Subject: Wired remote robot for our retro toy range

Hello,

We sell nostalgic toys online and want a walking toy robot in the style of about 1980: square head, antennae, glowing eyes, guns in the chest and a two-button handset on a cable. One button makes it walk, with striding legs and swinging arms. The other works the guns, with a rattle. Letting go stops it. We plan 100,000 a year for children from five up, at a low price, so cost matters a great deal.

With its arms down, the robot should stand within 280 mm high, 140 mm wide and 110 mm front to back. The whole toy with its cells should stay under 500 g. It is for smooth indoor floors and should cross a metre in 25 seconds on fresh cells. It runs on two AA cells, 3 V, and takes no more than 1.7 W when walking. The child walks behind it, so we need at least 600 mm of free cable. The handset should stay within 95 x 42 x 32 mm.

Most returns come from parcels and from the first hour of play. It must still work after falls from 850 mm onto a hard floor. Children will twist the arms, tug the cable, press both buttons, hold the feet still and put a cell in backwards. None of that may break it. It must pass EN 71-1 and EN IEC 62115. Anything a child can grip must take a 90 N pull, moving legs must not trap fingers, and the cells must be reachable only with a tool.

Our maker is a toy moulder with hand assembly. They want moulds that open straight, with side slides only where nothing else works, and they have no line for circuit boards.

Please send us a proposal.

Kind regards,
Product manager

## Design

## What the brief means in numbers

I plan for 300 g of robot and 100 g of handset, cable and cells. The load cases are:

- **Walking:** 3 N of weight on small rollers. At 5% rolling drag that is 0.15 N at a foot.
- **Held feet:** the motor stalls and the gears must survive.
- **Hands:** 20 N forward or back on a foot, 80 N leaning on the robot, and 90 N on anything that can be gripped.
- **Falls:** 0.3 kg from 850 mm is 2.5 J.

## Walking without falling over, and two actions on two wires

| Choice | Option | Result |
|---|---|---|
| Gait | Lifted steps | Each foot ends 1.5 mm short of the middle line, so the body must sway over it at every step. Needs a sway drive |
| | Driven wheels, idle legs | Stable, but the legs do not stride |
| | **Sliding feet on one-way rollers** | Both feet stay down. The foot that pushes back locks, the other rolls ahead |
| Two actions | Two motors | 17 g more, a third core and a second gear train |
| | One motor driving all | Guns fire whenever it walks |
| | **One motor, reversed** | Two cores; the turning direction picks the action |
| Cells | In the robot | 46 g more to push, beside the gears |
| | **In the handset** | Lighter robot, easy battery door |

The legs hang on a rod 132 mm above the floor, with the ankles 112 mm lower. A crank of 2.5 mm throw works each leg 25 mm below the hip, so each leg swings 5.7° each way and each foot moves 2 x 2.5 x 112/25 = 22.4 mm. The cranks stand 180° apart, so one turn gives 44.8 mm. A steel strip inside each leg, 12.5 mm behind the hip and ankle axes, makes a parallelogram and keeps the sole level.

Each sole has two 14 mm rubber tyres. Beside each tyre is a 24-tooth ratchet with a pawl that lies on it by its own weight, so no spring is needed.

## From 8,300 rpm to a stride

A size 130 motor with a slow 3 V winding drives 8:36, 10:40 and then 10:50 through an idler, which is 90:1. At an estimated 7,100 rpm under load the crank makes 79 turns a minute, or 59 mm/s before losses. A ratchet tooth is 1.8 mm of floor, and losing one per foot and turn leaves 54 mm/s. Joint play takes more; I expect about 50.

The idler sits on a swing arm. A 1.7 N spring presses the middle gear against the arm, so the arm follows the gear's direction: one way into the crank gear, 64° the other way into the cam gear.

| Axis | Needs | Has |
|---|---|---|
| Crank | 0.15 N x 112/25 x 2.5 mm = 1.7 N·mm, plus friction | 0.7 x 90 x 55% = 35 N·mm |
| Gun cam | 1.2 N x 3 mm = 3.6 N·mm, plus the rattle | 0.7 x 54 x 55% = 21 N·mm |
| Shoulder | 0.15 N x 40 mm x sin 10° = 1 N·mm | slips at 26 N·mm |

Stalled, the crank gives about 84 N·mm. That is 6.7 N on the crank gear's teeth, 3 mm wide at module 0.5: 6.7/(3 x 0.5 x 0.3) = 15 MPa, low for PA6. At mid-stride the leg's reaction on the 2 mm hip rod is then 26 N at 5.1 mm from the case, or 170 MPa; near dead centre it rises, past 500 MPa within 20° if the leg doesn't give, so the rod must be sized for that too.

A hand does more harm. With the crank at dead centre, 20 N on a foot puts 90 N on the crank and 70 N on the hip rod. The 3 mm hexagon shaft sees 90 x 5.25/2.8 = 170 MPa, the hip rod 70 x 5.1/0.785 = 450 MPa. The hip rod is the weaker piece.

## Arms that give way, guns that rattle

A flat link joins a lever of 18.6 mm at the hip to one of 10.3 mm at the shoulder, so each arm swings about 10° each way against its leg. A 15 N spring clamps the arm on its crank: 15 x 0.25 x (3.85 + 3.2) mm = 26 N·mm. A twisting child slips the arm and loads the link with only 26/10.3 = 2.5 N, until the arm meets the antenna.

An oval cam, 14 x 8 mm, pushes all three barrels out 3 mm twice a turn. A steel leaf clicks over the cam gear's 30 teeth.

## A handset without a board

Each core ends on a bronze leaf. At rest both leaves touch the minus bridge. A button moves its leaf to the plus contact, so the two buttons give opposite polarity. With both down, both motor leads are at plus and it stops. The switch plate is PBT-GF30 because the joints are soldered on it.

Lips 6.2 mm apart pass a cell's 5.1 mm nub but not its flat end, so a reversed cell makes no contact. The door has two tabs and a captive M2 screw. A resettable fuse links the cells. The cable is knotted inside both housings, behind 2.5 mm holes.

## Pieces

| Family | Material | Process and what it asks |
|---|---|---|
| Torso, head, limbs, gear case, handset | ABS | Moulded in halves. Leg, neck and motor openings lie in the seams, so no slides |
| Feet | ABS | Moulded; the cross holes for the ankle pins need slides |
| Face, antennae, rockets, guns, buttons | ABS | Moulded in their own colours |
| Eye lens, chest window | tinted SAN | Moulded, polished |
| Crown gear, idler, cranks, shoulder cranks | acetal | Moulded |
| Middle, crank and cam gears, swing arm, rollers | PA6 | Moulded |
| Switch plate | PBT-GF30 | Moulded |
| Tyres | natural rubber | Moulded, stretched on |
| Gun, drag and arm springs | 304 stainless wire | Coiled |
| Sole frames, pawls, links | DC01, zinc plated | Stamped; frames and pawls folded |
| Contacts, leaves, clicker | brass, bronze, 301 steel | Stamped |
| Axles, ankle pins, hip and link rods | cold-heading steels | Headed |
| Cam shaft, crank shaft | C45 | Cut from wire and hexagon bar |

Motor, brass pinion, lamp, capacitor, fuse, cell terminals, cable, retainers, screws and rivets are bought.

## Order of assembly and service

1. Load rods, gears and motor into the case; screw on the lid.
2. Add cranks, legs and shoulder cranks from both sides, then pin the feet on.
3. Lay window, spring, guns and works in the torso front.
4. Thread and knot the cable. Solder it and the lamp's leads to the motor while the head lies alongside.
5. Lay in the head, whose neck the torso traps, and screw on the back.
6. Screw each inner arm half to its crank from outside, then cement on the outer half.

Four screws open the torso. Legs, arms and handset are cemented and are replaced whole.

## Check against the brief

| Target | Verdict |
|---|---|
| 280 x 140 x 110 mm | Met: 250 high, 124.4 over the arm bands, 95 with the feet at full stride |
| Under 500 g | Not shown yet: 400 g is my planning figure; the pieces' masses must be added up |
| 1 m in 25 s | To be tested: about 50 mm/s against 40 |
| 3 V, 1.7 W walking | To be tested: 3 V x 0.25 A for the motor + 0.2 W for the lamp = 0.95 W |
| 600 mm of cable | Met: about 750 mm |
| Handset 95 x 42 x 32 mm | Met: 83.5 with spout, 37, and 28.7 with a button fully up |
| Both buttons, reversed cell | Met by design: both leads at plus; a reversed cell stops 2.35 - 1.9 = 0.45 mm off its contact |
| Twisted arms, held feet, tugged cable | Cable missed at 90 N, the rest to be tested; an arm turned far enough presses on the rocket or dish, so the soft ones must yield to it |
| 90 N pull | Missed at the cable, which tears, at the antennae, whose stalks bend, and at the legs, where the hip rod and the crank shaft bend; the rest to be tested |
| Falls from 850 mm | Missed on both feet: the hip rod bends unless the robot stops over 850/50 = 17 mm, and its tyres are 2 mm thick. Other falls to be tested |
| Finger traps | To be tested; arcs on each thigh close the torso's openings |
| Cells behind a tool | Met: one screw |
| EN 71-1, EN IEC 62115 | To be tested |
| Low price | Not costed; moulds, parts and assembly time must be priced |

Weak spots I must mend, accept or watch:

- **Antenna stalk:** 90 N forward on the rocket bends the 10 x 4.5 mm stalk with 90 x 15.8/33.8 = 42 MPa, about the yield of ABS. Pulled outward where the rocket's tip begins, it sees 90 x 24.8/33.8 = 66 MPa and stays bent. Before release, antennae and rockets must be moulded in a soft plastic that bends aside and springs back; their joints must then be worked out anew for 90 N, as cement may not hold them.
- **Hip rod:** at 500 MPa each end takes 77 N, so a 90 N pull on one leg bends it, and so do 80 N of leaning on one leg (80 x 5.1/0.785 = 520 MPa) and a landing on both feet above about 50 times the robot's weight. Forward on a foot, 90 N also bends the crank shaft: 170 x 90/20 = 765 MPa. The robot we release needs a torso that carries the hip rod outside each leg too, and a rod, cranks and crank shaft strong enough for landings and for 90 N either way on a foot. The model has neither this change nor the soft antennae and rockets yet: it still has them in ABS, no torso support outside the legs, and the weaker rod, cranks and crank shaft.
- **Cable:** its copper breaks at about 0.28 mm² x 220 MPa = 62 N, and the PVC adds some 16 N. It needs a strength cord or thicker cores, which the model lacks.
- **Fuse:** it holds 0.5 A. The motor at rated load plus the lamp takes 0.4 + 0.2/3 = 0.47 A, so long hard running in a warm room may trip it. Stalled, the motor takes 0.8 A, under the 1 A trip, and may heat on. The fuse must be chosen anew from its derating curve and the winding's measured heat.
- **Floor clearance:** the soles clear the floor by 1 mm. Carpet stops it.

design.py (build123d, millimetres) builds the pieces and their assembly, and ends with product, the parts list, where each made piece names the folder of its shop programs. Its other words: bodies: what moves as one, the first standing still; joins: how the copies of a body hold; joints: a tree, each at 0 in the pose drawn; stops: copies that meet at the end of a range; loops: pins that close a linkage; couples: gears, screws, belts and cables; followers: pushed along until they touch; plucks: bent aside at the tip; rolls: how it runs on the floor; springs: their two ends; cables: drawn only; order: each copy with the way it comes from, and how far; show: about six seconds of the product at work; along: threaded on before the wire is fixed; pushed: stays until it is moved on; bends: pressed aside as the other moves; limbs: a latch, tab or flap that bends as part of its piece; yearly: how many are made in a year; spec: the ratings, loads, sizes and flows of such a product; drives: what moves each axis. Part 1 of 3:

FILE: design.py
"""Space Commander Robot: a walking toy with chest guns and a two-button handset on a cable.

The robot faces -y and its left is +x. Mouldings are drawn with z along their pull. Torso, head and chest are seen
from the front (y up, z forward); works, legs and arms from the robot's left (x backward, y up, z outward).
"""
from functools import cache
from math import acos, asin, atan2, ceil, cos, degrees, hypot, pi, radians, sin, sqrt, tan

from build123d import *


# ---- Moulding and fits
DRAFT, RIB_DRAFT = 1.0, 0.6
WALL, BODY_WALL = 1.6, 1.8
PLAY = 0.2  # running clearance of moulded parts
FLOAT = 0.1  # end play on each side of a leg or link
GLUE = 0.05  # gap for cement
ROD_D, ROD_CHAMFER = 2.0, 0.3
ROD_HOLE = ROD_D + PLAY
PEG_D, PEG_L, PEG_POST_D = 2.2, 3.0, 4.4
PEG_SLOT = 0.6  # far pegs stand in holes that are so much longer than wide, since two mouldings shrink unequally
GATE_NOTCH_W, GATE_NOTCH_H = 1.8, 0.5  # it sinks a gate's stub below the end face of a hub
SCREW_D, SCREW_PILOT, SCREW_HOLE, SCREW_BOSS_D, SCREW_WELL_D = 2.6, 2.15, 2.8, 5.4, 5.4
TORSO_SCREW_L, CASE_SCREW_L = 10, 25
SCREW_SEAT, SCREW_SOCKET, TOWER_D = 2.6, 1, 7.8
RIVET_D, RIVET_HOLE, RIVET_GRIP, RIVET_HEAD = 2.0, 2.1, 1.8, (3.5, 1.2)

# ---- Skeleton
HIP_Z, SHOULDER_Z, CHEST_Z, HEAD_Z, ANKLE_Z = 132, 160, 146, 212, 20
LEG_L = HIP_Z - ANKLE_Z
CRANK_DROP, THROW = 25, 2.5
LEG_LEVER, ARM_LEVER = (-11, 15), (5, -9)  # the arm link's eyes, from hip and shoulder

# ---- Torso, from the hip axis
TORSO_TOP, TORSO_BOTTOM, TORSO_HALF, WAIST_HALF, FLANK_Y = 50, -43, 40, 33.5, 20
CHEST_DEPTH, BELLY_DEPTH, BELLY_Y, CHEST_R, BELLY_R = 34, 27, -3, 20, 40
BACK_DEPTH, BACK_R = 30, 14
TORSO_FOOT_R, TORSO_EDGE_R, FLANK_DRAFT = 6, 4.5, 1.5
WINDOW_W, WINDOW_H, WINDOW_R = 51, 23, 2.5
WINDOW_Y = CHEST_Z - HIP_Z
RELIEF = 0.9  # height of ribs and studs
BROW_W, BROW_H, BROW_YS = 52, 2.4, (31, 35, 39)
STUD_D, STUD_Y, STUD_PITCH, STUDS = 2.2, -4, 6, 9
GRILLE_W, GRILLE_H, GRILLE_AT, GRILLE_PITCH, GRILLE_RIBS = 2, 22, (-6, -23), 4, 10
DIAL_AT, DIAL_D, DIAL_RIM, LOUVRE_L, LOUVRE_YS = (20.5, -16), 9, 1.5, 10, (-25, -29, -33)  # beside the grille
GILL_X, GILL_L, GILLS = 30.5, 6, 5  # short ribs on both sides of the window
BELT_Y, BELT_H = -9, 1.6
FLANK_BOSS_D, FLANK_BOSS_X = 12, 40.5
LEG_GAP_X, LEG_GAP_DEPTH = (4.8, 30.6), {1: 19, -1: 22.5}
TORSO_SCREWS = [(x * s, y) for x, y in ((25, 39), (30.5, -8)) for s in (-1, 1)]
TORSO_BOSS_Z = 10
SOCKET_D, CASE_PEG_D, CASE_PEG_L = 6.6, 4, 3.2
VENT_W, VENT_H, VENT_Y, VENT_PITCH, VENTS = 1.8, 14, 14, 5, 7  # sound slots in the back
CABLE_D, CORE_D, CABLE_HOLE, CABLE_FLARE, CABLE_AT = 2.2, 1.1, 2.5, 0.7, (12, -29)  # entry in the back

# ---- Chest window and guns
WINDOW_WALL, WINDOW_RIM, WINDOW_FLOOR = 1.3, 3, 26.5
WINDOW_PEG_X = 29.5
GUN_PITCH, GUN_D, MUZZLE_D, GUN_BORE, GUN_TIP, MUZZLE_L = 17, 8, 6.8, 4.4, 43, 2.5
COLLAR_D, COLLAR_BORE, COLLAR_TOP, COLLAR_FINS, FIN_W, FIN_OUT = 12.6, 10.2, 32.5, 8, 1.2, 1
GUN_PLATE, GUN_PLATE_Z, GUN_PLATE_T = (46, 15), 19.1, 1.6
GUN_TAIL_W, GUN_TAIL_Y, GUN_TAIL_LEAD = 2.4, (-1, 7), 0.5
GUN_SPRING = dict(wire=0.5, outer=9.6, coils=4, free=14)

# ---- Head, from its middle
HEAD_HALF, HEAD_UP, HEAD_DEPTH, HEAD_FULLNESS, HEAD_END = 40, 24, 28, 2.6, 72
EAR_D, EAR_X = 22, (34, 40.5)
NECK_D, NECK_FLANGE_D, COLLAR_NECK_D, NECK_RING_D = 30, 35, 37, 40
NECK_Y = HIP_Z + TORSO_TOP - HEAD_Z
NECK_KEY_W, NECK_KEY_OUT, WIRE_HOLE = 4, 2, 6
HEAD_SCREWS = [(-23, -6), (23, -6)]
VISOR_W, VISOR_H, VISOR_Y, VISOR_RIM, FACE_T = 53, 12, 6, 1.8, 1.5
NOSE_W, NOSE_Y, NOSE_TOP = 7, (-8.5, 11.5), 31.2
MOUTH_W, CHIN_W, MOUTH_Y, LIP_W, MOUTH_T = 31, 24, (-14, -4.5), 1.8, 1.05
FACE_PEGS = [(-8, -3), (8, -3)]
LENS_W, LENS_H, LENS_T, LENS_PROUD = VISOR_W - 1, VISOR_H - 1, 1.1, 0.4
PUPIL_D, PUPIL_X, PUPIL_H = 6, 12.5, 0.4
LAMP_D, LAMP_L, LAMP_BASE, LAMP_Y, LAMP_LEAD = 4.7, 12, 4, -5, 1.2
LAMP_RIB_W, LAMP_RIB_T = 8, 1.2

# ---- Antennae
DISH_AT, ANTENNA_LEAN, ROCKET_AT = (46.5, 26.5), 45, (7, -0.5)
DISH_D, DISH_H, DISH_T = 23, 3.6, 1.3
STALK_W, STALK_T, STALK_L, STALK_BARB, STALK_GROOVES = 10, 4.5, 23.5, 13, (8.5, 11.5)
STALK_SEAT_W, BARB_L = STALK_W + 2 * GLUE + 0.04, 1.5
SOCKET_W, SOCKET_RIB_T, SOCKET_RIB_PITCH = 13, 1.7, 3.8  # two cheeks and two ribs in the head hold each stalk to its end
DISH_HUB_D, DISH_HUB_H, STALK_TOP = 10.2, 7, 2
ROCKET_D, ROCKET_BORE, ROCKET_TAIL_D, ROCKET_TAIL_L, ROCKET_L = 7.4, 3.8, 6.8, 5.5, 20
ROCKET_NOSE_D, ROCKET_PEG_D, ROCKET_PEG_L, ROCKET_FIN_Z, ROCKET_SPAN, ROCKET_FIN_T = 6.6, 4.2, 4.5, 8, 13.5, 1.2
TIP_D, TIP_L = 7, 9.5

# ---- Gears, module 0.5: (teeth, profile shift)
MODULE, PRESSURE, BACKLASH = 0.5, 20, 0.12
MOTOR_PINION, PINION, MIDDLE_WHEEL, IDLER, CRANK_WHEEL, CAM_WHEEL = (8, 0.2), (10, 0.3), (40, -0.3), (28, -0.3), (50, 0.3), (30, 0.3)
CROWN_TEETH, CROWN_R, CROWN_TIP_Z, CROWN_ROOT_Z, CROWN_BACK_Z = 36, (8.9, 10.2), -1.65, -2.65, -3.9
PINION_D, PINION_L, PINION_BORE, PINION_CHAMFER = 5, 5, 2, 0.2
MIDDLE_Z, LOW_Z, SWING_Z = (-6.9, -4.4), (-10.5, -7.5), (-12.3, -10.8)  # planes of the middle wheel, the last stage and the swing arm
HUB_D, SLIM_HUB_D, HUB_END, GEAR_WEB = 4.6, 4.0, 1.5, 1.4
IDLER_PIN_D, SWING_R, STOP_D = 3, 3, 2.4
ROD_COLLAR_D, ROD_COLLAR_H, SWING_RELIEF_D = 3.1, 0.7, 3.4  # the arm rubs the hip rod's collar on a small ring and the middle gear on a large one, so it follows the gear
HIP_COLLAR_Z, LINK_COLLAR_Z = SWING_Z[0] - ROD_COLLAR_H, LOW_Z[1] - FLOAT - ROD_COLLAR_H  # where the rods stand in the case
IDLER_GUARD = ((-13.2, -11.6), (-7, 7))  # the lid's rib that keeps the idler on its pin
CAM_AT, CAM_HIGH, CAM_LOW, CAM_CORE_D = (-5, 17), 7, 4, 2.6
GUN_STROKE = CAM_HIGH - CAM_LOW
HEX_AF, HEX_HOLE, HEX_HALF = 3, 2.92, 18.3
CRANK_JOURNAL_D, CRANK_DISC_D, CRANK_PIN_D, CRANK_Z = 6.5, 10, 4, (12, 16.2, 19.7, 23.5)
CRANK_HUB_Z, CRANK_HEX_END = (-11.4, 11.8), -3  # the hub fills the room between both cranks, less that for the gate's stub at its short end
DRAG_SPRING = dict(wire=0.4, outer=3.2, coils=10, free=8.2)  # 1.7 N
DRAG_SPRING_L, DRAG_SLEEVE_D = 6.5, 5.8


def pitch_r(gear):
    return MODULE * gear[0] / 2


def polar(r, angle, about=(0, 0)):
    return about[0] + r * cos(radians(angle)), about[1] + r * sin(radians(angle))


def bearing(a, b):
    return degrees(atan2(b[1] - a[1], b[0] - a[0]))


def swing_angle(wheel_at, wheel, way):
    """Where the swing arm points when the idler is in mesh with a wheel."""
    far, reach = hypot(*wheel_at), pitch_r(IDLER) + pitch_r(wheel)
    return bearing((0, 0), wheel_at) % 360 + way * degrees(acos((SWING_L**2 + far**2 - reach**2) / (2 * SWING_L * far)))


LINK_OFFSET = pitch_r(PINION) + pitch_r(MIDDLE_WHEEL)  # the link rod is the crown gear's axle, the hip rod the middle gear's
SWING_L = pitch_r(PINION) + pitch_r(IDLER)
CROWN_AT, CRANK_AT, SHOULDER_AT = (LINK_OFFSET, 0), (0, -CRANK_DROP), (0, SHOULDER_Z - HIP_Z)
WALK_ANGLE, FIRE_ANGLE = swing_angle(CRANK_AT, CRANK_WHEEL, -1), swing_angle(CAM_AT, CAM_WHEEL, 1)
IDLER_AT = polar(SWING_L, WALK_ANGLE)

# ---- Motor, size 130
MOTOR_D, MOTOR_FLATS, MOTOR_L, MOTOR_CAP, MOTOR_TAGS, MOTOR_TAG_X = 20.1, 15.1, 25, 5, 3, 6.6
MOTOR_KNURL_D = 2.04  # over the straight knurl that holds the pinion
MOTOR_SHAFT_L, MOTOR_BOSS_D, MOTOR_BOSS_H, MOTOR_Y = 9, 6.1, 1.6, 14.5
MOTOR_REAR_D, MOTOR_REAR_H, TAG_ROOM = 10, 2.3, 3  # the end cap's boss, FA-130 pattern; room for the iron round each tag
CAPACITOR_D, CAPACITOR_T, LEAD_D = 5, 2.4, 0.5

# ---- Gear case, from the hip axis
CASE_IN = 12.6
CASE_OUT = CASE_IN + WALL
CASE_FRONT, CASE_NOSE, CASE_TAIL, CASE_BELLY_R, CASE_CORNER_R = -15.3, -18.8, 25.2, 15.3, 3
CASE_BACK, CASE_TOP = LINK_OFFSET + MOTOR_FLATS / 2 + PLAY + WALL, MOTOR_Y + MOTOR_L + PLAY + WALL
CASE_SCREWS = [(-9, 29.5), (-13.2, -15.5), (21.4, -10.4)]
CASE_PEGS = {1: [(CASE_FRONT, 34), (CASE_FRONT, -CRANK_DROP)], -1: [(CASE_BACK, 28), (CASE_BELLY_R, -CRANK_DROP)]}
CASE_BOSS_D, CASE_RIB_T, CRADLE_FROM = 5, 1.3, 25
CAM_SHAFT_HALF, SHOULDER_TUBE_D = 14, 7
RUB_PAD_X, RUB_PAD_Y = (-3, 3), (-38.8, -37)  # the leg's tongue slides on it, which keeps the feet apart
RETAINER_D, RETAINER_BORE, RETAINER_H, RETAINER_T = 5.6, 1.92, 2.4, 0.25  # its cap stops on the end of the rod or stud
CLICKER_T, CLICKER_R, CLICKER_X, CLICKER_Y, CLICKER_FOOT, CLICKER_BITE = 0.2, 0.8, 0.6, (33.8, 39.5), 7.5, 0.55  # the foot lies against the case's top wall
CLICKER_RIVET = (-3.8, 36.5)

# ---- Legs, from the hip axis
LEG_SEAM, LEG_CORNER_R, LEG_EDGE_R = 20, 2.6, 2
LEG_BACK, THIGH_FRONT, THIGH_TOP_R, THIGH_Z = 17.5, -14, 41, (5.5, 30)
KNEE_X, KNEE_Y, KNEE_R, KNEE_Z = (-19.5, 20), (-82, -63), 8, (3.3, 31)
SHIN_FRONT, SHIN_Z, SHIN_HEEL_Y, ANKLE_R = -13, (5.5, 28.5), -108, 3.8
ANKLE_PAD = 0.45  # on each side of the shin; it leaves 0.15 to the sole frame
SHIN_RIB_YS, SHIN_RIB_H = (-87, -92, -97, -102), 2.4
LEG_PEGS = [(0, -52), (0, -73)]
TONGUE_T, TONGUE_HALF, HIP_HUB_D, HIP_HUB_Z, LEVER_D = 2.5, 6.5, 6, 30, 4.6
FLANGE_X, FLANGE_Z, FLANGE_YS, FLANGE_RIB_Y = (4, 6.4), (25.8, 29.5), (-4.5, -13, -28), -56  # the tongue's flanges, low where a screw tower passes
SHROUDS, SHROUD_T = [(44.6, -14, -27.5), (46.1, 19, 30)], 1.8  # radius, first and last angle of the arcs that close the torso's leg openings
LINK_W, LINK_T = 5.8, 1.0
LINK_Z = LEG_SEAM - LINK_T - PLAY
ARM_LINK_W, ARM_LINK_Z, LINK_PIN_D, LINK_EYE_D = 6.4, 33, 3, 3.15
LINK_PIN_Z = (ARM_LINK_Z - FLOAT, ARM_LINK_Z + LINK_T + FLOAT)  # the link lies between a shoulder and a retainer at both ends
HIP_ROD_HALF, LINK_ROD_HALF = HIP_HUB_Z + FLOAT + RETAINER_H, LEG_SEAM + RETAINER_H

# ---- Arms, from the shoulder axis
ARM_SEAM, ARM_IN = 46.5, 41
DOME = [(19.5, ARM_SEAM), (18, 51), (16, 55), (14, 58.5)]  # radius and height of the shoulder's rings
UPPER_ARM_W, UPPER_ARM_L, UPPER_ARM_Z = 23, 47, (42.5, 61.3)
BAND_YS, BAND_H, BAND_OUT = (-24, -32, -40), 6, 0.9
ELBOW_Y, ELBOW_BEND = -43, 20
FOREARM_W, FOREARM_L, FOREARM_Z, CUFF_H = 16, 27, (45, 58.5), 5
CLAW_AT, CLAW_R, CLAW_T, CLAW_GAP, CLAW_Z = 36, 11.5, 3.4, 9, 57.5
JOURNAL_D, SHOULDER_FLANGE_D, SHOULDER_FLANGE_Z = 10, 21, (35.8, 37.6)
PIVOT_D, PIVOT_CORE, PIVOT_END, PIVOT_HOLE = 4, 1.5, 26, 4.35  # the crank's second bearing, in a tube on the gear case
SPIGOT_D, ARM_PAD_D, ARM_PAD_Z, WASHER = 5.4, 22, 43.4, (3.2, 7, 0.5)  # washer ISO 7089 M3
ARM_SPRING, ARM_SPRING_L = dict(wire=0.8, outer=7.2, coils=3, free=9), 5.8  # 15 N: the arm slips on its crank at 26 N mm
SPIGOT_END = ARM_PAD_Z + ARM_SPRING_L

# ---- Feet, from the middle of the sole
FOOT_X, FOOT_SIDES, FOOT_OUTER_DRAFT, FOOT_WALL, FOOT_EDGE_R = 17, (-15.5, 21), 5, 1.5, 2.6
SOLE_Z, FOOT_TOP, TOE_Y, HEEL_Y = 1, 26, -38, 33.5
TOE_PROFILE, TOE_R, HEEL_R = [(-36.5, 14), (-25, FOOT_TOP - 1)], 10, 5
TOE_CAP_W, TOE_CAP_H, TOE_GROOVE_W, TOE_GROOVE_XS = 23, 1.0, 1.2, (-5.5, 0, 5.5)
FOOT_MOUTH = (24.2, -15.5, 20)  # width, front and back of the opening for the shin
FOOT_RIB_YS, FOOT_RIB_T, FOOT_RIB_Z = (-7, 6), 1.2, 8
FRAME_T, FRAME_R, FRAME_IN, FRAME_Y, FRAME_TOP = 0.6, 0.6, 24.2, (-33.5, 30), 23.2
FRAME_SEAT_YS, FRAME_NOTCH, FRAME_NOTCH_H = (-4, 18), (1.4, 2.6), 2.4  # the frame stands against seats in the foot, keyed by a rib
ROLLER_YS, ROLLER_D, TYRE_W, TYRE_BORE, DRUM_D = (-24, 16), 14, 8, 10, 10.3  # the tyre is stretched on its drum
RATCHET_D, RATCHET_W, RATCHET_TEETH, RATCHET_TOOTH = 12.6, 4, 24, 0.65  # beside the tyre, clear of the floor
ROLLER_RIM, ROLLER_WINDOW = 7.8, ((-6, 6), (-4.6, 8.6))
PAWL_T, PAWL_R, PAWL_BACK, PAWL_Z, PAWL_EYE, PAWL_EYE_R = 0.5, 0.4, 9, 12.55, 3, 2.4
PAWL_X, PAWL_TONGUE_Y, PAWL_CORNER = (-6.9, -4, 2.4), (4.8, 8.4), 1.5
PAWL_STOP_AHEAD, PAWL_STOP_W, PAWL_STOP_Z = 3.8, 17, 16.9  # a rib over each pawl keeps it from falling over when the toy is upturned
PIN_HEAD_OUT, PIN_HEAD_H, PIN_TIP_D, PIN_POINT, AXLE_L = 0.8, 0.7, 1.3, 0.9, 27.5
AXLE_KNURL_D, AXLE_KNURL_L = 2.16, 0.8  # it bites the frame's cheek
ANKLE_PIN_D, ANKLE_PRESS, ANKLE_BOSS_D, KNURL_L = 2.5, 2.46, 5.4, 3
ANKLE_HOLE = ANKLE_PIN_D + PLAY

# ---- Handset, from the middle of its underside
HANDSET_AT, HANDSET_TURN = (-112.5, -127), 7
HANDSET_W, HANDSET_L, HANDSET_H, TAIL_H = 37, 77, 24.5, 21.8
HANDSET_SEAM, HANDSET_WALL = 14, 1.5
HANDSET_CORNER, HANDSET_EDGE, BASE_EDGE, STEP_Y, NOSE_STEP_Y = (6, 4), 2.4, 1.6, (-23, -19), (35, 31)
TAIL_PANEL, TAIL_PANEL_DEPTH = ((-10.5, 10.5), (-34, -25)), 0.3
SPOUT_D, SPOUT_L = 9, 6.5
BUTTON_YS, BUTTON_D, BUTTON_TOP, BUTTON_FLANGE_D, BUTTON_WALL = (14.5, -9.5), 11, 28, 13, 1.2
BEZEL_D, BEZEL_H = 13.6, 0.8
BUTTON_Z, BUTTON_FLANGE_T, BUTTON_PLAY = 21.3, 0.9, 0.15
BUTTON_FOOT_W, BUTTON_STEM_D, BUTTON_STEM_Z, BUTTON_STOP_T = 4, 2, 15.8, 2  # the stem runs in the switch plate, a second guide
BUTTON_FREE = 0.7  # a button rests on its leaf with this much room above, so that it never holds the leaf off the bridge

# ---- Battery bay and its door
CELL_D, CELL_L, CELL_NUB = 14.3, 50.3, (5.1, 1.2)  # IEC LR6 (AA)
CELL_X, CELL_Z, BAY_R, BAY_Y, BAY_WALL, DECK_Z = 8.4, 8.5, 7.35, (-27.6, 29), 1.2, 12.3
TERMINAL_W, TERMINAL_H, TERMINAL_T, TERMINAL_SLOT, TERMINAL_FACE, TERMINAL_FOLD = 10, 10.6, 0.4, 1.35, 1.2, 0.65  # the face stands so far from the bay's end
TERMINAL_TAG_W, TERMINAL_TAG_H, TERMINAL_STUD, CELL_SPRING_DS = 3, 11.1, (4, 0.7), (7, 4)
PLUS_LIPS = (6.2, 1)  # gap and thickness: only the cell's nub passes, and a reversed cell stays 0.5 off its contact
MINUS_LIPS = (7.4, 1.6)  # they stop a cell after 1.4, before its spring is solid
MARK_W, MARK_L, MARK_NUB, MARK_DEPTH, SIGN = 8, 34, (3.5, 2), 0.25, (5, 1.3)  # the cell's outline and poles, sunk in each trough
DOOR_T, DOOR_HALF, DOOR_GAP, DOOR_SCREW_Y = 1.2, 15.95, 0.15, -32.4
DOOR_BOSS_D, DOOR_BOSS_H, DOOR_WELL_D, DOOR_WELL_H, DOOR_HOLE = 6.8, 2.9, 4.4, 1.8, 2.4
DOOR_TAB_W, DOOR_TAB_Y, DOOR_TAB_H = 6, (28.3, 30.1, 31.8), 2.7
DOOR_SCREW, INSERT, KEEPER = (2, 6), (3, 4), (1.94, 4.5, 0.4)  # M2; the keeper holds the screw in the door
INSERT_Z, INSERT_BOSS_W = 3.7, 6.2
BAY_CORE_W = 2  # a pocket between the slots at each end keeps the wall even

# ---- Switch
PLATE_Z, PLATE_T, PLATE_HALF, PLATE_Y, PLATE_TONGUE = CELL_Z + BAY_R + BAY_WALL, 1.5, 16.6, (-27, -24, 31.8), 9
PLATE_TOP = PLATE_Z + PLATE_T
PLATE_PEGS = [(x, y) for x in (-7.8, 7.8) for y in (-16.5, 21.5)]
SWITCH_Y = sum(BUTTON_YS) / 2
LEAF_T, LEAF_R, LEAF_W, LEAF_RISE, LEAF_ROOT, LEAF_L, LEAF_RIVET, LEAF_TIP_GAP = 0.3, 1, 8, 3.5, 5.6, 22.8, 3, 0.6
LEAF_SET = 2.5  # the leaf is bent so much further than the bridge lets it stand
BUTTON_TRAVEL = 0.45  # down to its stop, past the point where the leaf meets the plus contact
LEAF_HOLE, LEAF_TAG_W, LEAF_TAG_END, LEAF_EYE, LEAF_EYE_D = 2.8, 3.2, 6.5, 4.9, 1.2
CONTACT_T, CONTACT_R, CONTACT_W, CONTACT_X, CONTACT_TONGUE, JOGGLE_X, JOGGLE = 0.3, 0.5, 6, 13.6, 7, 7, 75
PIP_W, PIP_L, PIP_H, PIP_R = 1.2, 4.4, 0.5, 0.5  # the flat top of the rib, embossed in the plus contact, that both leaves meet
CONTACT_PAD, CONTACT_EYE, PLATE_SLOT = (6, 4), (3.4, 0.6), (4, 1.6)  # where a terminal's tag comes up and is soldered
FUSE_D, FUSE_T, FUSE_PITCH, FUSE_AT, FUSE_LEAD_Z = 6.9, 2.8, 5.1, (0, -33.2, 13.5), 18.4
KNOT_D, KNOT_L = 5.6, 4.4

LOW = (Align.CENTER, Align.CENTER, Align.MIN)


# ---------------------------------------------------------------- Shared features
def outline(points, radius=0):
    """A polygon; a third number at a corner is its own radius."""
    with BuildSketch() as sketch:
        Polygon(*[p[:2] for p in points], align=None)
        for p in points:
            if r := p[2] if len(p) > 2 else radius:
                fillet(sketch.vertices().sort_by_distance((*p[:2], 0))[0], r)
    return sketch.sketch


def pad(xs, ys, radius=0):
    """A rectangle between two x and two y."""
    return outline([(min(xs), min(ys)), (max(xs), min(ys)), (max(xs), max(ys)), (min(xs), max(ys))], radius)


def about(middle, size):
    return middle - size / 2, middle + size / 2


def inset(shape, by):
    with BuildSketch() as sketch:
        add(shape)
        if by:
            offset(amount=-by, kind=Kind.INTERSECTION)
    return sketch.sketch


def block(shape, z0, z1, draft=DRAFT, edge=0):
    """A sketch at z0 drawn to z1, up or down, with draft and a rounded far edge."""
    with BuildPart() as part:
        with BuildSketch(Plane.XY.offset(z0)):
            add(shape)
        extrude(amount=abs(z1 - z0), taper=draft)
        if (part.part.center().Z > z0) != (z1 > z0):
            mirror(about=Plane.XY.offset(z0), mode=Mode.REPLACE)
        if edge > 0:
            fillet(part.faces().sort_by(Axis.Z)[-1 if z1 > z0 else 0].edges(), edge)
    return part.part


def post(at, z0, z1, d, draft=RIB_DRAFT):
    """A round boss or core pin from its root at z0 to its tip at z1, where it is d across."""
    plane, high = Plane((*at, z0), x_dir=(1, 0, 0), z_dir=(0, 0, z1 - z0)), abs(z1 - z0)
    return Solid.make_cone(d / 2 + high * tan(radians(draft)), d / 2, high, plane) if draft else Solid.make_cylinder(d / 2, high, plane)


def bore(at, z0, z1, d):
    return post(at, z0, z1, d, 0)


def pin_hole(at, mouth, floor, d):
    """What a tapered core pin forms: a hole that is d across at its mouth."""
    return post(at, mouth, floor, d - 2 * abs(floor - mouth) * tan(radians(RIB_DRAFT)))


def waisted(at, z0, z1, d):
    """A bearing bore formed by two tapered pins that meet in its middle, where it is d across."""
    return [post(at, z, (z0 + z1) / 2, d) for z in (z0, z1)]


def lead_in(at, z, way, d, size=0.3):
    """The chamfer at the mouth of a hole that runs from z along way."""
    return post(at, z - way * 0.1, z + way * size, d - 0.02, 45)


def turned(points, axis=Axis.Z):
    """A profile turned about an axis: (r, z) about z, (r, y) about y, or (x, r) about x."""
    with BuildPart() as part:
        with BuildSketch(Plane.XZ if axis == Axis.Z else Plane.XY):
            add(outline(points))
        revolve(axis=axis)
    return part.part


def beyond(side, z=0):
    """All that lies on one side of a seam."""
    return Solid.make_box(400, 400, 200, Plane((-200, -200, z if side > 0 else z - 200)))


def flipped(part, plane=Plane.XY):
    with BuildPart() as other:
        add(mirror(part, about=plane, mode=Mode.PRIVATE))
    return other.part


def folded(start, heading, legs, bends, thick, radius):
    """The section of a bent strip: straight legs with bends between them, positive toward its upper side."""
    at = start
    with BuildSketch() as section:
        with BuildLine():
            Line(at, polar(thick, heading + 90, at))
            for leg, bend in zip(legs, (*bends, 0)):
                end = polar(leg, heading, at)
                Line(at, end)
                Line(polar(thick, heading + 90, at), polar(thick, heading + 90, end))
                at = end
                if bend:
                    way, under = (90, radius + thick) if bend > 0 else (-90, radius)
                    centre = polar(under, heading + way, at)
                    for r in (radius, radius + thick):
                        CenterArc(centre, r, heading - way, bend)
                    heading += bend
                    at = polar(under, heading - way, centre)
            Line(at, polar(thick, heading + 90, at))
        make_face()
    return section.sketch


# ---------------------------------------------------------------- Torso (side 1 is the front, -1 the back)
def torso_outline(side):
    lean = tan(radians(DRAFT))
    top, bottom = (lambda z: (z, TORSO_TOP - z * lean)), (lambda z: (z, TORSO_BOTTOM + z * lean))
    front = [(*bottom(BELLY_DEPTH), TORSO_FOOT_R), (CHEST_DEPTH, BELLY_Y, BELLY_R), (*top(CHEST_DEPTH), CHEST_R)]
    back = [(*bottom(BACK_DEPTH), TORSO_FOOT_R), (*top(BACK_DEPTH), BACK_R)]
    return outline([bottom(-10), *(front if side > 0 else back), top(-10)])


@cache
def torso_body(side, wall=0):
    """The solid half torso, or what lies a wall's thickness inside it."""
    flank_r = ((FLANK_Y - TORSO_BOTTOM) ** 2 + (TORSO_HALF - WAIST_HALF) ** 2) / (2 * (TORSO_HALF - WAIST_HALF))
    half, start, low = TORSO_HALF - wall, -1 if wall else 0, TORSO_BOTTOM - 5
    with BuildSketch() as flanks:
        with BuildLine():
            Polyline((0, TORSO_TOP + 5), (half, TORSO_TOP + 5), (half, FLANK_Y))
            curve = CenterArc((TORSO_HALF - flank_r, FLANK_Y), flank_r - wall, 0, -degrees(asin((FLANK_Y - low) / (flank_r - wall))))
            Line(curve @ 1, (0, low))
            mirror(about=Plane.YZ)
        make_face()
    with BuildPart() as body:
        with BuildSketch(Plane.ZY):
            add(inset(torso_outline(side), wall))
        extrude(amount=TORSO_HALF + 5, both=True)
        add(block(flanks.sketch, start, CHEST_DEPTH + 5, FLANK_DRAFT), mode=Mode.INTERSECT)
        rim = [e for e in body.edges() if e.bounding_box().max.Z > start + 0.1 and abs(e.center().X) > WAIST_HALF - 10 and not (abs(e.center().Y - FLANK_Y) < 0.1 and e.geom_type == GeomType.LINE and e.bounding_box().size.Z > 10)]
        fillet(rim, TORSO_EDGE_R - wall)
    return body.part if side > 0 else flipped(body.part)


def flank_bosses(wall=0):
    """The low round boss on each flank, in line with the crank."""
    r, end = FLANK_BOSS_D / 2 - wall, FLANK_BOSS_X - wall
    boss = turned([(WAIST_HALF - wall, 0), (end + 0.4, 0), (end, r, 0 if wall else 1), (WAIST_HALF - wall, r)], Axis.X)
    return [Pos(0, -CRANK_DROP) * Rot(0, turn, 0) * boss for turn in (0, 180)]


def torso_openings(side):
    """The notches in the seam: legs, shoulders, and the neck with its keyways."""
    legs = [block(pad([s * x for x in LEG_GAP_X], (TORSO_BOTTOM - 3, TORSO_BOTTOM + 4.5)), -side, side * LEG_GAP_DEPTH[side]) for s in (-1, 1)]
    shoulders = [Solid.make_cylinder((JOURNAL_D + PLAY) / 2, 6, Plane((s * (TORSO_HALF - 4), SHOULDER_Z - HIP_Z, 0), z_dir=(s, 0, 0))) for s in (-1, 1)]
    neck = Pos(0, TORSO_TOP) * turned([(0, -4), (NECK_D / 2 + PLAY, -3.5), (NECK_D / 2 + PLAY, 2), (0, 2.5)], Axis.Y)
    keyway = block(pad(about(0, NECK_D + 2 * (NECK_KEY_OUT + PLAY)), (TORSO_TOP - 3, TORSO_TOP + 1.5)), -side, side * (NECK_KEY_W / 2 + PLAY))
    return [*legs, *shoulders, neck, keyway]


def screw_wells(places, depth, boss_z, grow=0):
    """The wells in a back half, down to the screws' seats."""
    return [post(at, -depth - 2, boss_z - SCREW_SEAT + grow, SCREW_WELL_D + 2 * grow) for at in places]


def screw_seat(at, boss_z):
    """The hole at a tower's end, and the socket that locates the other half's boss."""
    return [bore(at, boss_z - SCREW_SEAT, boss_z, SCREW_HOLE), post(at, boss_z + 2, boss_z, SCREW_BOSS_D + PLAY, 5)]


def screw_pilot(at, boss_z, floor):
    return [pin_hole(at, boss_z, floor, SCREW_PILOT), lead_in(at, boss_z, 1, SCREW_PILOT, 0.4)]


def torso_half(side, raised=(), inner=()):
    deep = side * (CHEST_DEPTH if side > 0 else BACK_DEPTH)
    with BuildPart() as inside:
        add(inner)
        for x, y in CASE_PEGS[side]:
            add(post((0, y), deep, -x + side * PLAY, SOCKET_D))
        room = torso_body(side, BODY_WALL / 2)
        add(room if side > 0 else room + beyond(1, -2), mode=Mode.INTERSECT)
    with BuildPart() as half:
        add([torso_body(side), *raised, *flank_bosses()])
        add(beyond(side), mode=Mode.INTERSECT)
        add([torso_body(side, BODY_WALL), *flank_bosses(BODY_WALL), *torso_openings(side)], mode=Mode.SUBTRACT)
        add(inside.part)
        for x, y in CASE_PEGS[side]:
            floor = (torso_body(side, BODY_WALL) & bore((0, y), 0, deep, CASE_PEG_D)).vertices().sort_by(Axis.Z)[::side][-1].Z
            add([post((0, y), -x, floor - side, CASE_PEG_D + PLAY / 2), lead_in((0, y), -x + side * PLAY, side, CASE_PEG_D + PLAY, 0.4)], mode=Mode.SUBTRACT)
    return half.part


def window_outline(grow=0):
    return pad(about(0, WINDOW_W + 2 * grow), about(0, WINDOW_H + 2 * grow), WINDOW_R + grow)


def make_torso_front():
    with BuildSketch() as pattern:
        with Locations(*[(0, y) for y in BROW_YS]):
            SlotOverall(BROW_W, BROW_H)
        with Locations((0, BELT_Y)):
            SlotOverall(BROW_W, BELT_H)
        with Locations((0, STUD_Y)), GridLocations(STUD_PITCH, 1, STUDS, 1):
            Circle(STUD_D / 2)
        with Locations(GRILLE_AT), GridLocations(GRILLE_PITCH, 1, GRILLE_RIBS, 1):
            SlotOverall(GRILLE_H, GRILLE_W, rotation=90)
        with Locations(DIAL_AT):
            Circle(DIAL_D / 2)
            Circle(DIAL_D / 2 - DIAL_RIM, mode=Mode.SUBTRACT)
            Circle(STUD_D / 2)
        with Locations(*[(DIAL_AT[0], y) for y in LOUVRE_YS]):
            SlotOverall(LOUVRE_L, GRILLE_W)
        with Locations((0, WINDOW_Y)), GridLocations(2 * GILL_X, GRILLE_PITCH, 2, GILLS):
            SlotOverall(GILL_L, BELT_H)
    with BuildPart() as relief:
        with BuildSketch(Plane.ZY):
            add(inset(torso_outline(1), -RELIEF))
        extrude(amount=TORSO_HALF, both=True)
        add(block(pattern.sketch, CHEST_R, CHEST_DEPTH + 2, 0), mode=Mode.INTERSECT)
    bosses = [post(at, CHEST_DEPTH, TORSO_BOSS_Z, SCREW_BOSS_D) for at in TORSO_SCREWS]
    pegs = [bore((x, WINDOW_Y), CHEST_DEPTH, CHEST_DEPTH - BODY_WALL - 2, PEG_D) for x in (-WINDOW_PEG_X, WINDOW_PEG_X)]
    with BuildPart() as front:
        add(torso_half(1, relief.solids(), bosses + pegs))
        add(block(Pos(0, WINDOW_Y) * window_outline(), CHEST_DEPTH - 3, CHEST_DEPTH + 1, 0), mode=Mode.SUBTRACT)
        for at in TORSO_SCREWS:
            add(screw_pilot(at, TORSO_BOSS_Z, BELLY_DEPTH + 1), mode=Mode.SUBTRACT)
    return front.part


def make_torso_back():
    towers = [post(at, -BACK_DEPTH, TORSO_BOSS_Z + SCREW_SOCKET, TOWER_D) for at in TORSO_SCREWS]
    with BuildPart() as back:
        add(torso_half(-1, inner=towers))
        add(screw_wells(TORSO_SCREWS, BACK_DEPTH, TORSO_BOSS_Z), mode=Mode.SUBTRACT)
        for at in TORSO_SCREWS:
            add(screw_seat(at, TORSO_BOSS_Z), mode=Mode.SUBTRACT)
        with BuildSketch(Plane.XY.offset(-BACK_DEPTH)):
            with Locations((0, VENT_Y)), GridLocations(VENT_PITCH, 1, VENTS, 1):
                SlotOverall(VENT_H, VENT_W, rotation=90)
            with Locations(CABLE_AT):
                Circle(CABLE_HOLE / 2)
        extrude(amount=BODY_WALL, mode=Mode.SUBTRACT)
        add(lead_in(CABLE_AT, -BACK_DEPTH, 1, CABLE_HOLE, CABLE_FLARE), mode=Mode.SUBTRACT)
    return back.part


# ---------------------------------------------------------------- Chest
GUNS_AT = [(k * GUN_PITCH, 0) for k in (-1, 0, 1)]
WINDOW_Z = CHEST_DEPTH - BODY_WALL - GLUE
GUN_SPRING_Z = (GUN_PLATE_Z + GUN_PLATE_T, COLLAR_TOP - WINDOW_WALL)


def window_tray(wall=0):
    """The amber recess from behind, or what lies a wall's thickness inside it."""
    return block(window_outline(WINDOW_WALL - wall), WINDOW_Z + bool(wall), WINDOW_FLOOR - WINDOW_WALL + wall, 2, 2 - wall)


def make_chest_window():
    with BuildPart() as window:
        add(window_tray())
        with BuildSketch(Plane.XY.offset(WINDOW_Z)):
            add(window_outline(WINDOW_RIM))
            SlotCenterToCenter(2 * WINDOW_PEG_X, 6)
            with Locations((WINDOW_PEG_X, 0)):
                Circle(PEG_D / 2 + GLUE, mode=Mode.SUBTRACT)
            with Locations((-WINDOW_PEG_X, 0)):
                SlotCenterToCenter(PEG_SLOT, PEG_D + 2 * GLUE, mode=Mode.SUBTRACT)
        extrude(amount=-WINDOW_WALL)
        add(window_tray(WINDOW_WALL), mode=Mode.SUBTRACT)
        for at in GUNS_AT:
            add(post(at, WINDOW_FLOOR - 0.5, COLLAR_TOP, COLLAR_D, DRAFT))
            fin = block(pad((COLLAR_D / 2 - 0.5, COLLAR_D / 2 + FIN_OUT), about(0, FIN_W)), WINDOW_FLOOR - 0.5, COLLAR_TOP - 1, RIB_DRAFT)
            add([Pos(at) * Rot(0, 0, (k + 0.5) * 360 / COLLAR_FINS) * fin for k in range(COLLAR_FINS)])
            add([post(at, WINDOW_FLOOR - 2, GUN_SPRING_Z[1], COLLAR_BORE, DRAFT), bore(at, WINDOW_FLOOR, COLLAR_TOP, GUN_D + 2 * PLAY)], mode=Mode.SUBTRACT)
    return window.part


def make_guns():
    with BuildPart() as guns:
        add(block(pad(about(0, GUN_PLATE[0]), about(0, GUN_PLATE[1]), 4), GUN_PLATE_Z, GUN_SPRING_Z[0]))
        add(block(pad(about(0, GUN_TAIL_W), GUN_TAIL_Y), GUN_PLATE_Z, CAM_LOW - CAM_AT[0], RIB_DRAFT))
        chamfer(guns.faces().sort_by(Axis.Z)[0].edges(), GUN_TAIL_LEAD)
        for at in GUNS_AT:
            add([post(at, GUN_SPRING_Z[0], GUN_TIP - MUZZLE_L, GUN_D - PLAY), post(at, GUN_TIP - MUZZLE_L, GUN_TIP, MUZZLE_D, 5)])
            add([post(at, GUN_TIP, GUN_SPRING_Z[0], GUN_BORE), lead_in(at, GUN_TIP, -1, GUN_BORE + 0.4, 0.2)], mode=Mode.SUBTRACT)
    return guns.part


def coil(spring, length):
    with BuildPart() as part:
        Cylinder(spring["outer"] / 2, length, align=LOW)
        Cylinder(spring["outer"] / 2 - spring["wire"], length, align=LOW, mode=Mode.SUBTRACT)
    return part.part


def make_gun_spring():
    return coil(GUN_SPRING, GUN_SPRING_Z[1] - GUN_SPRING_Z[0])


# ---------------------------------------------------------------- Head
def full_round(angle):
    """A point of the head's rounded-square outline, at unit size."""
    c, s = polar(1, angle)
    r = (abs(c) ** HEAD_FULLNESS + abs(s) ** HEAD_FULLNESS) ** (-1 / HEAD_FULLNESS)
    return r * c, r * s


@cache
def head_body(wall=0):
    """The front half of the head from ear to ear, or what lies a wall's thickness inside it."""
    base, lean, sections = -1 if wall else 0, tan(radians(FLANK_DRAFT)), []
    for k in range(-7, 8):
        size, along = full_round(HEAD_END * k / 7)
        x, up, deep = (HEAD_HALF - wall) * along, (HEAD_UP - wall) * size, (HEAD_DEPTH - wall) * size - base
        points = [Vector(x, c * (up - lean * deep * s), base + deep * s) for c, s in map(full_round, range(0, 181, 15))]
        ways = [Vector(0, -lean, way) * deep * radians(15) for way in (1, -1)]
        sections.append(Wire([Edge.make_spline(points, ways, parameters=list(range(13)), scale=False), Edge.make_line(points[-1], points[0])]))
    return Solid.make_loft(sections)


def ears(wall=0):
    r, end = EAR_D / 2 - wall, EAR_X[1] - wall
    face = [(end + 0.4, 0), (end, r)] if wall else [(end + 1, 0), (end + 0.8, r / 2), (end + 0.3, r / 2 + 0.3), (end, r, 1)]
    ear = turned([(EAR_X[0] - 2 * wall, 0), *face, (EAR_X[0] - 2 * wall, r + 0.5)], Axis.X)
    return [ear, Rot(0, 180, 0) * ear]


def neck(wall=0):
    """Ring, collar, journal and the flange that the torso traps; the ring faces are coned for draft."""
    r, collar, ring, flange, y = NECK_D / 2, COLLAR_NECK_D / 2, NECK_RING_D / 2, NECK_FLANGE_D / 2, NECK_Y
    under = y - BODY_WALL - 0.7
    if wall:
        return turned([(0, under - 2 + wall), (r - wall, under - 2 + wall + 0.3), (r - wall, y + wall), (collar - wall, y + wall + 0.6), (collar - wall, y + 13), (0, y + 14)], Axis.Y)
    return turned([(0, under - 2), (flange, under - 1.7), (flange, under - 0.2), (r, under + 0.1), (r, y + 0.1), (collar, y + 0.5), (collar, y + 3.6), (ring, y + 4.4), (ring, y + 6), (collar, y + 7), (collar, y + 13), (0, y + 14)], Axis.Y)


ANTENNAE = [Pos(s * DISH_AT[0], DISH_AT[1]) * Rot(0, 0, -s * ANTENNA_LEAN) for s in (1, -1)]


def head_openings(side):
    wires = Pos(0, NECK_Y) * turned([(0, -6.3), (WIRE_HOLE / 2, -6), (WIRE_HOLE / 2, 0), (0, 0.3)], Axis.Y)
    stalk = block(pad(about(0, STALK_SEAT_W), (-STALK_L, -STALK_L / 2)), -1, STALK_T + GLUE)
    return [wires, *(place * stalk for place in ANTENNAE if side > 0)]


def stalk_socket():
    """A cheek on each side of a stalk and two ribs in front of it, notched for the stalk and its barb."""
    along, past = (-STALK_L, -STALK_L / 2), (-STALK_L - 1, 0)
    with BuildPart() as socket:
        add(block(pad(about(0, SOCKET_W), along), HEAD_DEPTH, 0, RIB_DRAFT))
        add(block(pad(about(0, STALK_SEAT_W), past), -1, HEAD_DEPTH + 1), mode=Mode.SUBTRACT)
        add([block(pad(about(x, SOCKET_RIB_T), along), HEAD_DEPTH, STALK_T + GLUE, RIB_DRAFT) for x in about(0, SOCKET_RIB_PITCH)])
        add(block(pad(about(0, STALK_BARB + 1), (past[0], BARB_L + 2 * GLUE - STALK_L)), -1, STALK_T / 2 + GLUE), mode=Mode.SUBTRACT)
    return socket.solids()


def eyes_outline(grow=0):
    with BuildSketch() as eyes:
        with Locations((0, VISOR_Y)):
            SlotOverall(VISOR_W - 2 * (VISOR_RIM - grow), VISOR_H - 2 * (VISOR_RIM - grow))
            Rectangle(NOSE_W + 1 - 2 * grow, VISOR_H, mode=Mode.SUBTRACT)
    return eyes.sketch


def through_face(shape):
    return block(shape, HEAD_DEPTH / 3, HEAD_DEPTH + 5, 0)


def head_half(side):
    """Drawn as the front; the back is turned over afterwards."""
    with BuildPart() as inside:
        add([post(at, HEAD_DEPTH, 0, SCREW_BOSS_D) if side > 0 else post(at, HEAD_DEPTH, -SCREW_SOCKET, TOWER_D) for at in HEAD_SCREWS])
        add(block(pad(about(0, LAMP_RIB_W + 0.6), about(LAMP_Y, LAMP_RIB_T + 0.6)), HEAD_DEPTH, 0, RIB_DRAFT))
        add(head_body(BODY_WALL / 2) + beyond(-1, 1), mode=Mode.INTERSECT)
        if side > 0:
            add([place * rib & head_body(BODY_WALL / 4) for rib in stalk_socket() for place in ANTENNAE])
    with BuildPart() as half:
        add(ears() + [neck()])
        add(block(pad(about(0, NECK_D + 2 * NECK_KEY_OUT), (NECK_Y - BODY_WALL - 1.2, NECK_Y + 1)), 0, NECK_KEY_W / 2))
        add(beyond(1), mode=Mode.INTERSECT)
        add(head_body())
        for room in (head_body(BODY_WALL), *ears(BODY_WALL), neck(BODY_WALL), *head_openings(side)):
            add(room, mode=Mode.SUBTRACT)
        add(inside.part)
        add(Solid.make_cylinder(LAMP_D / 2 + GLUE, 6, Plane((0, LAMP_Y - 3, 0), z_dir=(0, 1, 0))), mode=Mode.SUBTRACT)
    return half.part


def make_head_front():
    with BuildPart() as front:
        add(head_half(1))
        add(through_face(eyes_outline()), mode=Mode.SUBTRACT)
        add([bore(at, HEAD_DEPTH - 5, HEAD_DEPTH + 1, PEG_D + 2 * GLUE) for at in FACE_PEGS], mode=Mode.SUBTRACT)
        for at in HEAD_SCREWS:
            add(screw_pilot(at, 0, HEAD_DEPTH - 7), mode=Mode.SUBTRACT)
    return front.part


def make_head_back():
    with BuildPart() as back:
        add(flipped(head_half(-1)))
        add(screw_wells(HEAD_SCREWS, HEAD_DEPTH, 0), mode=Mode.SUBTRACT)
        for at in HEAD_SCREWS:
            add(screw_seat(at, 0), mode=Mode.SUBTRACT)
    return back.part


def mouth_outline():
    return outline([(-CHIN_W / 2, MOUTH_Y[0]), (CHIN_W / 2, MOUTH_Y[0]), (MOUTH_W / 2, MOUTH_Y[1]), (MOUTH_W / 2 - 3, VISOR_Y - 4), (3 - MOUTH_W / 2, VISOR_Y - 4), (-MOUTH_W / 2, MOUTH_Y[1])], 2.5)


def make_face_plate():
    nose = pad(about(0, NOSE_W - 0.2), NOSE_Y, 2.4)
    with BuildSketch() as shape:
        add(mouth_outline())
        with Locations((0, VISOR_Y)):
            SlotOverall(VISOR_W, VISOR_H)
        add(eyes_outline(), mode=Mode.SUBTRACT)
    with BuildSketch() as lips:
        add(inset(mouth_outline(), LIP_W))
        add(pad(about(0, MOUTH_W), (VISOR_Y - VISOR_H / 2, VISOR_Y)), mode=Mode.SUBTRACT)
    with BuildPart() as face:
        add(through_face(shape.sketch))
        add(head_body(-FACE_T), mode=Mode.INTERSECT)
        add(through_face(lips.sketch) - head_body(-MOUTH_T), mode=Mode.SUBTRACT)
        add(block(nose, HEAD_DEPTH - 2, NOSE_TOP, 3, 1.8))
        add(head_body(-GLUE), mode=Mode.SUBTRACT)
        add(block(inset(nose, FACE_T - 0.2), HEAD_DEPTH - 2, NOSE_TOP - FACE_T, 3), mode=Mode.SUBTRACT)
        add([bore(at, HEAD_DEPTH - 2.4, HEAD_DEPTH + 0.3, PEG_D) for at in FACE_PEGS])
    return face.part


def make_eye_lens():
    with BuildSketch() as flange:
        with Locations((0, VISOR_Y)):
            SlotOverall(LENS_W, LENS_H)
    with BuildPart() as lens:
        add(through_face(flange.sketch))
        add(head_body(BODY_WALL + GLUE), mode=Mode.INTERSECT)
        add(through_face(eyes_outline(-PLAY)) & head_body(-LENS_PROUD))
        add([bore((x, VISOR_Y), HEAD_DEPTH / 3, HEAD_DEPTH + 5, PUPIL_D) & head_body(-LENS_PROUD - PUPIL_H) for x in (-PUPIL_X, PUPIL_X)])
        add(head_body(BODY_WALL + GLUE + LENS_T), mode=Mode.SUBTRACT)
        add(through_face(eyes_outline(-PLAY - LENS_T)) & head_body(BODY_WALL / 2), mode=Mode.SUBTRACT)
    return lens.part


def dish_dome(wall=0):
    """The dish, or its hollow back."""
    r, low = DISH_D / 2 - wall, -bool(wall)
    return turned([(0, low), (r, low), (r, 0.1 if wall else 1.1), (r / 2, DISH_H - wall, 8), (0, DISH_H - wall)])


def make_left_antenna():
    with BuildPart() as antenna:
        add(dish_dome())
        add(dish_dome(DISH_T), mode=Mode.SUBTRACT)
        add(block(pad(about(0, STALK_W), (-STALK_L, STALK_TOP)), 0, STALK_T))
        add(block(pad(about(0, STALK_BARB), (-STALK_L, BARB_L - STALK_L)), 0, STALK_T / 2))
        add([block(pad(about(0, STALK_W - 3), about(-y, 1.2)), STALK_T + 0.1, STALK_T - 0.3) for y in STALK_GROOVES], mode=Mode.SUBTRACT)
        add(post(ROCKET_AT, 0, DISH_HUB_H, DISH_HUB_D, DRAFT))
        add([pin_hole(ROCKET_AT, DISH_HUB_H, 0, ROCKET_TAIL_D + 2 * GLUE), lead_in(ROCKET_AT, DISH_HUB_H, -1, ROCKET_TAIL_D + 2 * GLUE)], mode=Mode.SUBTRACT)
    return antenna.part


def make_right_antenna():
    return flipped(make_left_antenna(), Plane.YZ)

def make_rocket():
    r, tail, nose, peg = ROCKET_D / 2, ROCKET_TAIL_D / 2, ROCKET_NOSE_D / 2, ROCKET_PEG_D / 2
    with BuildPart() as fins:
        add(block(pad(about(0, ROCKET_SPAN + 2), about(0, ROCKET_FIN_T + 0.2)), ROCKET_FIN_Z, ROCKET_L, RIB_DRAFT))
        add(turned([(0, ROCKET_FIN_Z), (ROCKET_SPAN / 2, ROCKET_FIN_Z), (ROCKET_SPAN / 2 - 0.2, ROCKET_FIN_Z + 4, 2), (nose - 0.5, ROCKET_L - 1), (0, ROCKET_L - 1)]), mode=Mode.INTERSECT)
    with BuildPart() as rocket:
        add(turned([(0, -ROCKET_TAIL_L), (tail - 0.07, -ROCKET_TAIL_L), (tail, 0), (r - 0.1, 0), (r, ROCKET_FIN_Z), (nose, ROCKET_L), (peg, ROCKET_L), (peg - 0.05, ROCKET_L + ROCKET_PEG_L), (0, ROCKET_L + ROCKET_PEG_L)]))
        add([fins.part, Rot(0, 0, 90) * fins.part])
        add(pin_hole((0, 0), -ROCKET_TAIL_L, ROCKET_L - WALL, ROCKET_BORE), mode=Mode.SUBTRACT)
    return rocket.part


def make_rocket_tip():
    with BuildPart() as tip:
        with BuildSketch(Plane.XZ):
            with BuildLine():
                Polyline((0, TIP_L), (0, 0), (TIP_D / 2, 0), (TIP_D / 2 - 0.1, TIP_L / 2))
                EllipticalCenterArc((0, TIP_L / 2), TIP_D / 2 - 0.1, TIP_L / 2, start_angle=0, arc_size=90)
            make_face()
        revolve(axis=Axis.Z)
        add([bore((0, 0), 0, ROCKET_PEG_L + 1.5, ROCKET_PEG_D + GLUE), lead_in((0, 0), 0, 1, ROCKET_PEG_D + GLUE)], mode=Mode.SUBTRACT)
    return tip.part


def make_lamp():
    with BuildPart() as lamp:
        Cylinder(LAMP_D / 2, LAMP_L, align=LOW)
        fillet(lamp.edges().sort_by(Axis.Z)[-1], LAMP_D / 2 - 0.1)
        add([bore((x, 0), 0, -3, LEAD_D) for x in (-LAMP_LEAD, LAMP_LEAD)])
    return lamp.part


# ---------------------------------------------------------------- Gears and shafts
def involute(angle):
    return tan(angle) - angle


def half_tooth(gear, r):
    """Half the angle that a tooth takes at radius r."""
    (teeth, shift), a = gear, radians(PRESSURE)
    base, thick = pitch_r(gear) * cos(a), MODULE * (pi / 2 + 2 * shift * tan(a)) - BACKLASH / 2
    return thick / (2 * pitch_r(gear)) + involute(a) - involute(acos(base / max(r, base)))


def gear_outline(gear, first=0, tip=None):
    """Involute teeth, the first of them at that angle."""
    (teeth, shift), r = gear, pitch_r(gear)
    root, tip = r + MODULE * (shift - 1.25), tip or r + MODULE * (shift + (0.9 if teeth < 12 else 1))
    foot = max(root, r * cos(radians(PRESSURE)))
    radii = [foot + (tip - foot) * f for f in (0, 0.45, 1)]
    with BuildSketch() as sketch:
        with BuildLine():
            for k in range(teeth):
                at = lambda radius, way, tooth=k: polar(radius, first + tooth * 360 / teeth + way * degrees(half_tooth(gear, radius)))
                for way in (-1, 1):
                    ThreePointArc(*[at(radius, way) for radius in radii])
                    if foot > root:
                        Line(at(root, way), at(foot, way))
                RadiusArc(at(tip, -1), at(tip, 1), -tip)
                RadiusArc(at(root, 1), at(root, -1, k + 1), -root)
        make_face()
    return sketch.sketch


def meshed(gear, at, first, other, other_at):
    """The angle of the other gear's first tooth when both are in mesh."""
    line = bearing(at, other_at)
    return (line + 180 + 180 / other[0] - (first - line) * gear[0] / other[0]) % (360 / other[0])


IDLER_TURN = meshed(CRANK_WHEEL, CRANK_AT, 0, IDLER, IDLER_AT)
MIDDLE_TURN = meshed(IDLER, IDLER_AT, IDLER_TURN, PINION, (0, 0))
CROWN_TURN = meshed(MIDDLE_WHEEL, (0, 0), MIDDLE_TURN, PINION, CROWN_AT)
MOTOR_TURN = (CROWN_TURN - 90) * CROWN_TEETH / MOTOR_PINION[0] + 180 / MOTOR_PINION[0]
CAM_FIRST = meshed(IDLER, polar(SWING_L, FIRE_ANGLE), IDLER_TURN + FIRE_ANGLE - WALK_ANGLE, CAM_WHEEL, CAM_AT)


def gear_recess(gear, hub_d, z0, z1):
    """The ring that thins a wheel to its web."""
    rim = pitch_r(gear) - 2
    return turned([(hub_d / 2, z0), (rim, z0), (rim - 0.2, z1), (hub_d / 2 + 0.2, z1)])


def axle_bore(z0, z1, d=ROD_D + PLAY / 2):
    return [bore((0, 0), z0, z1, d), lead_in((0, 0), z0, 1, d, 0.15), lead_in((0, 0), z1, -1, d, 0.15)]


def gate_notch(z):
    """The notch across the wall of a hub that ends at z."""
    return block(pad((0, HUB_D), about(0, GATE_NOTCH_W)), z, z - GATE_NOTCH_H, 10)


def make_pinion():
    with BuildPart() as pinion:
        add(block(gear_outline(MOTOR_PINION, tip=PINION_D / 2), 0, PINION_L, 0))
        add([bore((0, 0), 0, PINION_L, PINION_BORE), lead_in((0, 0), PINION_L, -1, PINION_BORE, PINION_CHAMFER)], mode=Mode.SUBTRACT)
    return pinion.part


def crown_tooth():
    """At each radius the tooth is that of a rack which rolls on the motor pinion."""
    with BuildPart() as tooth:
        for r in CROWN_R:
            rolling = r * MOTOR_PINION[0] / CROWN_TEETH
            slope = tan(acos(pitch_r(MOTOR_PINION) * cos(radians(PRESSURE)) / rolling))
            half = pi * r / CROWN_TEETH - rolling * half_tooth(MOTOR_PINION, rolling) - BACKLASH * 0.8
            with BuildSketch(Plane.YZ.offset(r)):
                add(outline([(s * (half - (z + rolling) * slope), z) for s, z in ((-1, CROWN_ROOT_Z), (1, CROWN_ROOT_Z), (1, CROWN_TIP_Z), (-1, CROWN_TIP_Z))]))
        loft(ruled=True)
    return tooth.part


def make_crown_gear():
    with BuildPart() as crown:
        add(bore((0, 0), CROWN_BACK_Z, CROWN_ROOT_Z, 2 * CROWN_R[1] + 0.2))
        add([block(gear_outline(PINION), CROWN_BACK_Z, LOW_Z[1], 0), post((0, 0), CROWN_ROOT_Z, HUB_END, HUB_D)])
        with PolarLocations(0, CROWN_TEETH):
            add(crown_tooth())
        add(axle_bore(LOW_Z[1], HUB_END), mode=Mode.SUBTRACT)
        add(gate_notch(HUB_END), mode=Mode.SUBTRACT)
    return crown.part


def make_middle_gear():
    with BuildPart() as middle:
        add([block(gear_outline(MIDDLE_WHEEL), *MIDDLE_Z, 0), block(gear_outline(PINION), MIDDLE_Z[0], SWING_Z[1], 0)])
        add(gear_recess(MIDDLE_WHEEL, SLIM_HUB_D + 1, MIDDLE_Z[1], MIDDLE_Z[0] + GEAR_WEB), mode=Mode.SUBTRACT)
        add(post((0, 0), MIDDLE_Z[1], HUB_END, SLIM_HUB_D))
        add(axle_bore(SWING_Z[1], HUB_END), mode=Mode.SUBTRACT)
    return middle.part


def make_idler():
    with BuildPart() as idler:
        add(block(gear_outline(IDLER), *LOW_Z, 0))
        add(axle_bore(*LOW_Z, IDLER_PIN_D + PLAY / 2), mode=Mode.SUBTRACT)
    return idler.part


def hexagon(across):
    with BuildSketch() as sketch:
        RegularPolygon(across / 2, 6, major_radius=False)
    return sketch.sketch


def make_crank_gear():
    with BuildPart() as gear:
        add(block(gear_outline(CRANK_WHEEL), *LOW_Z, 0))
        add(gear_recess(CRANK_WHEEL, CRANK_JOURNAL_D + 1, LOW_Z[1], LOW_Z[0] + GEAR_WEB), mode=Mode.SUBTRACT)
        add([post((0, 0), z0, z1, CRANK_JOURNAL_D) for z0, z1 in zip(LOW_Z, CRANK_HUB_Z)])
        add([block(hexagon(HEX_HOLE), CRANK_HUB_Z[0], CRANK_HEX_END, 0), post((0, 0), CRANK_HUB_Z[1], CRANK_HEX_END, HEX_AF + 0.6)], mode=Mode.SUBTRACT)
    return gear.part
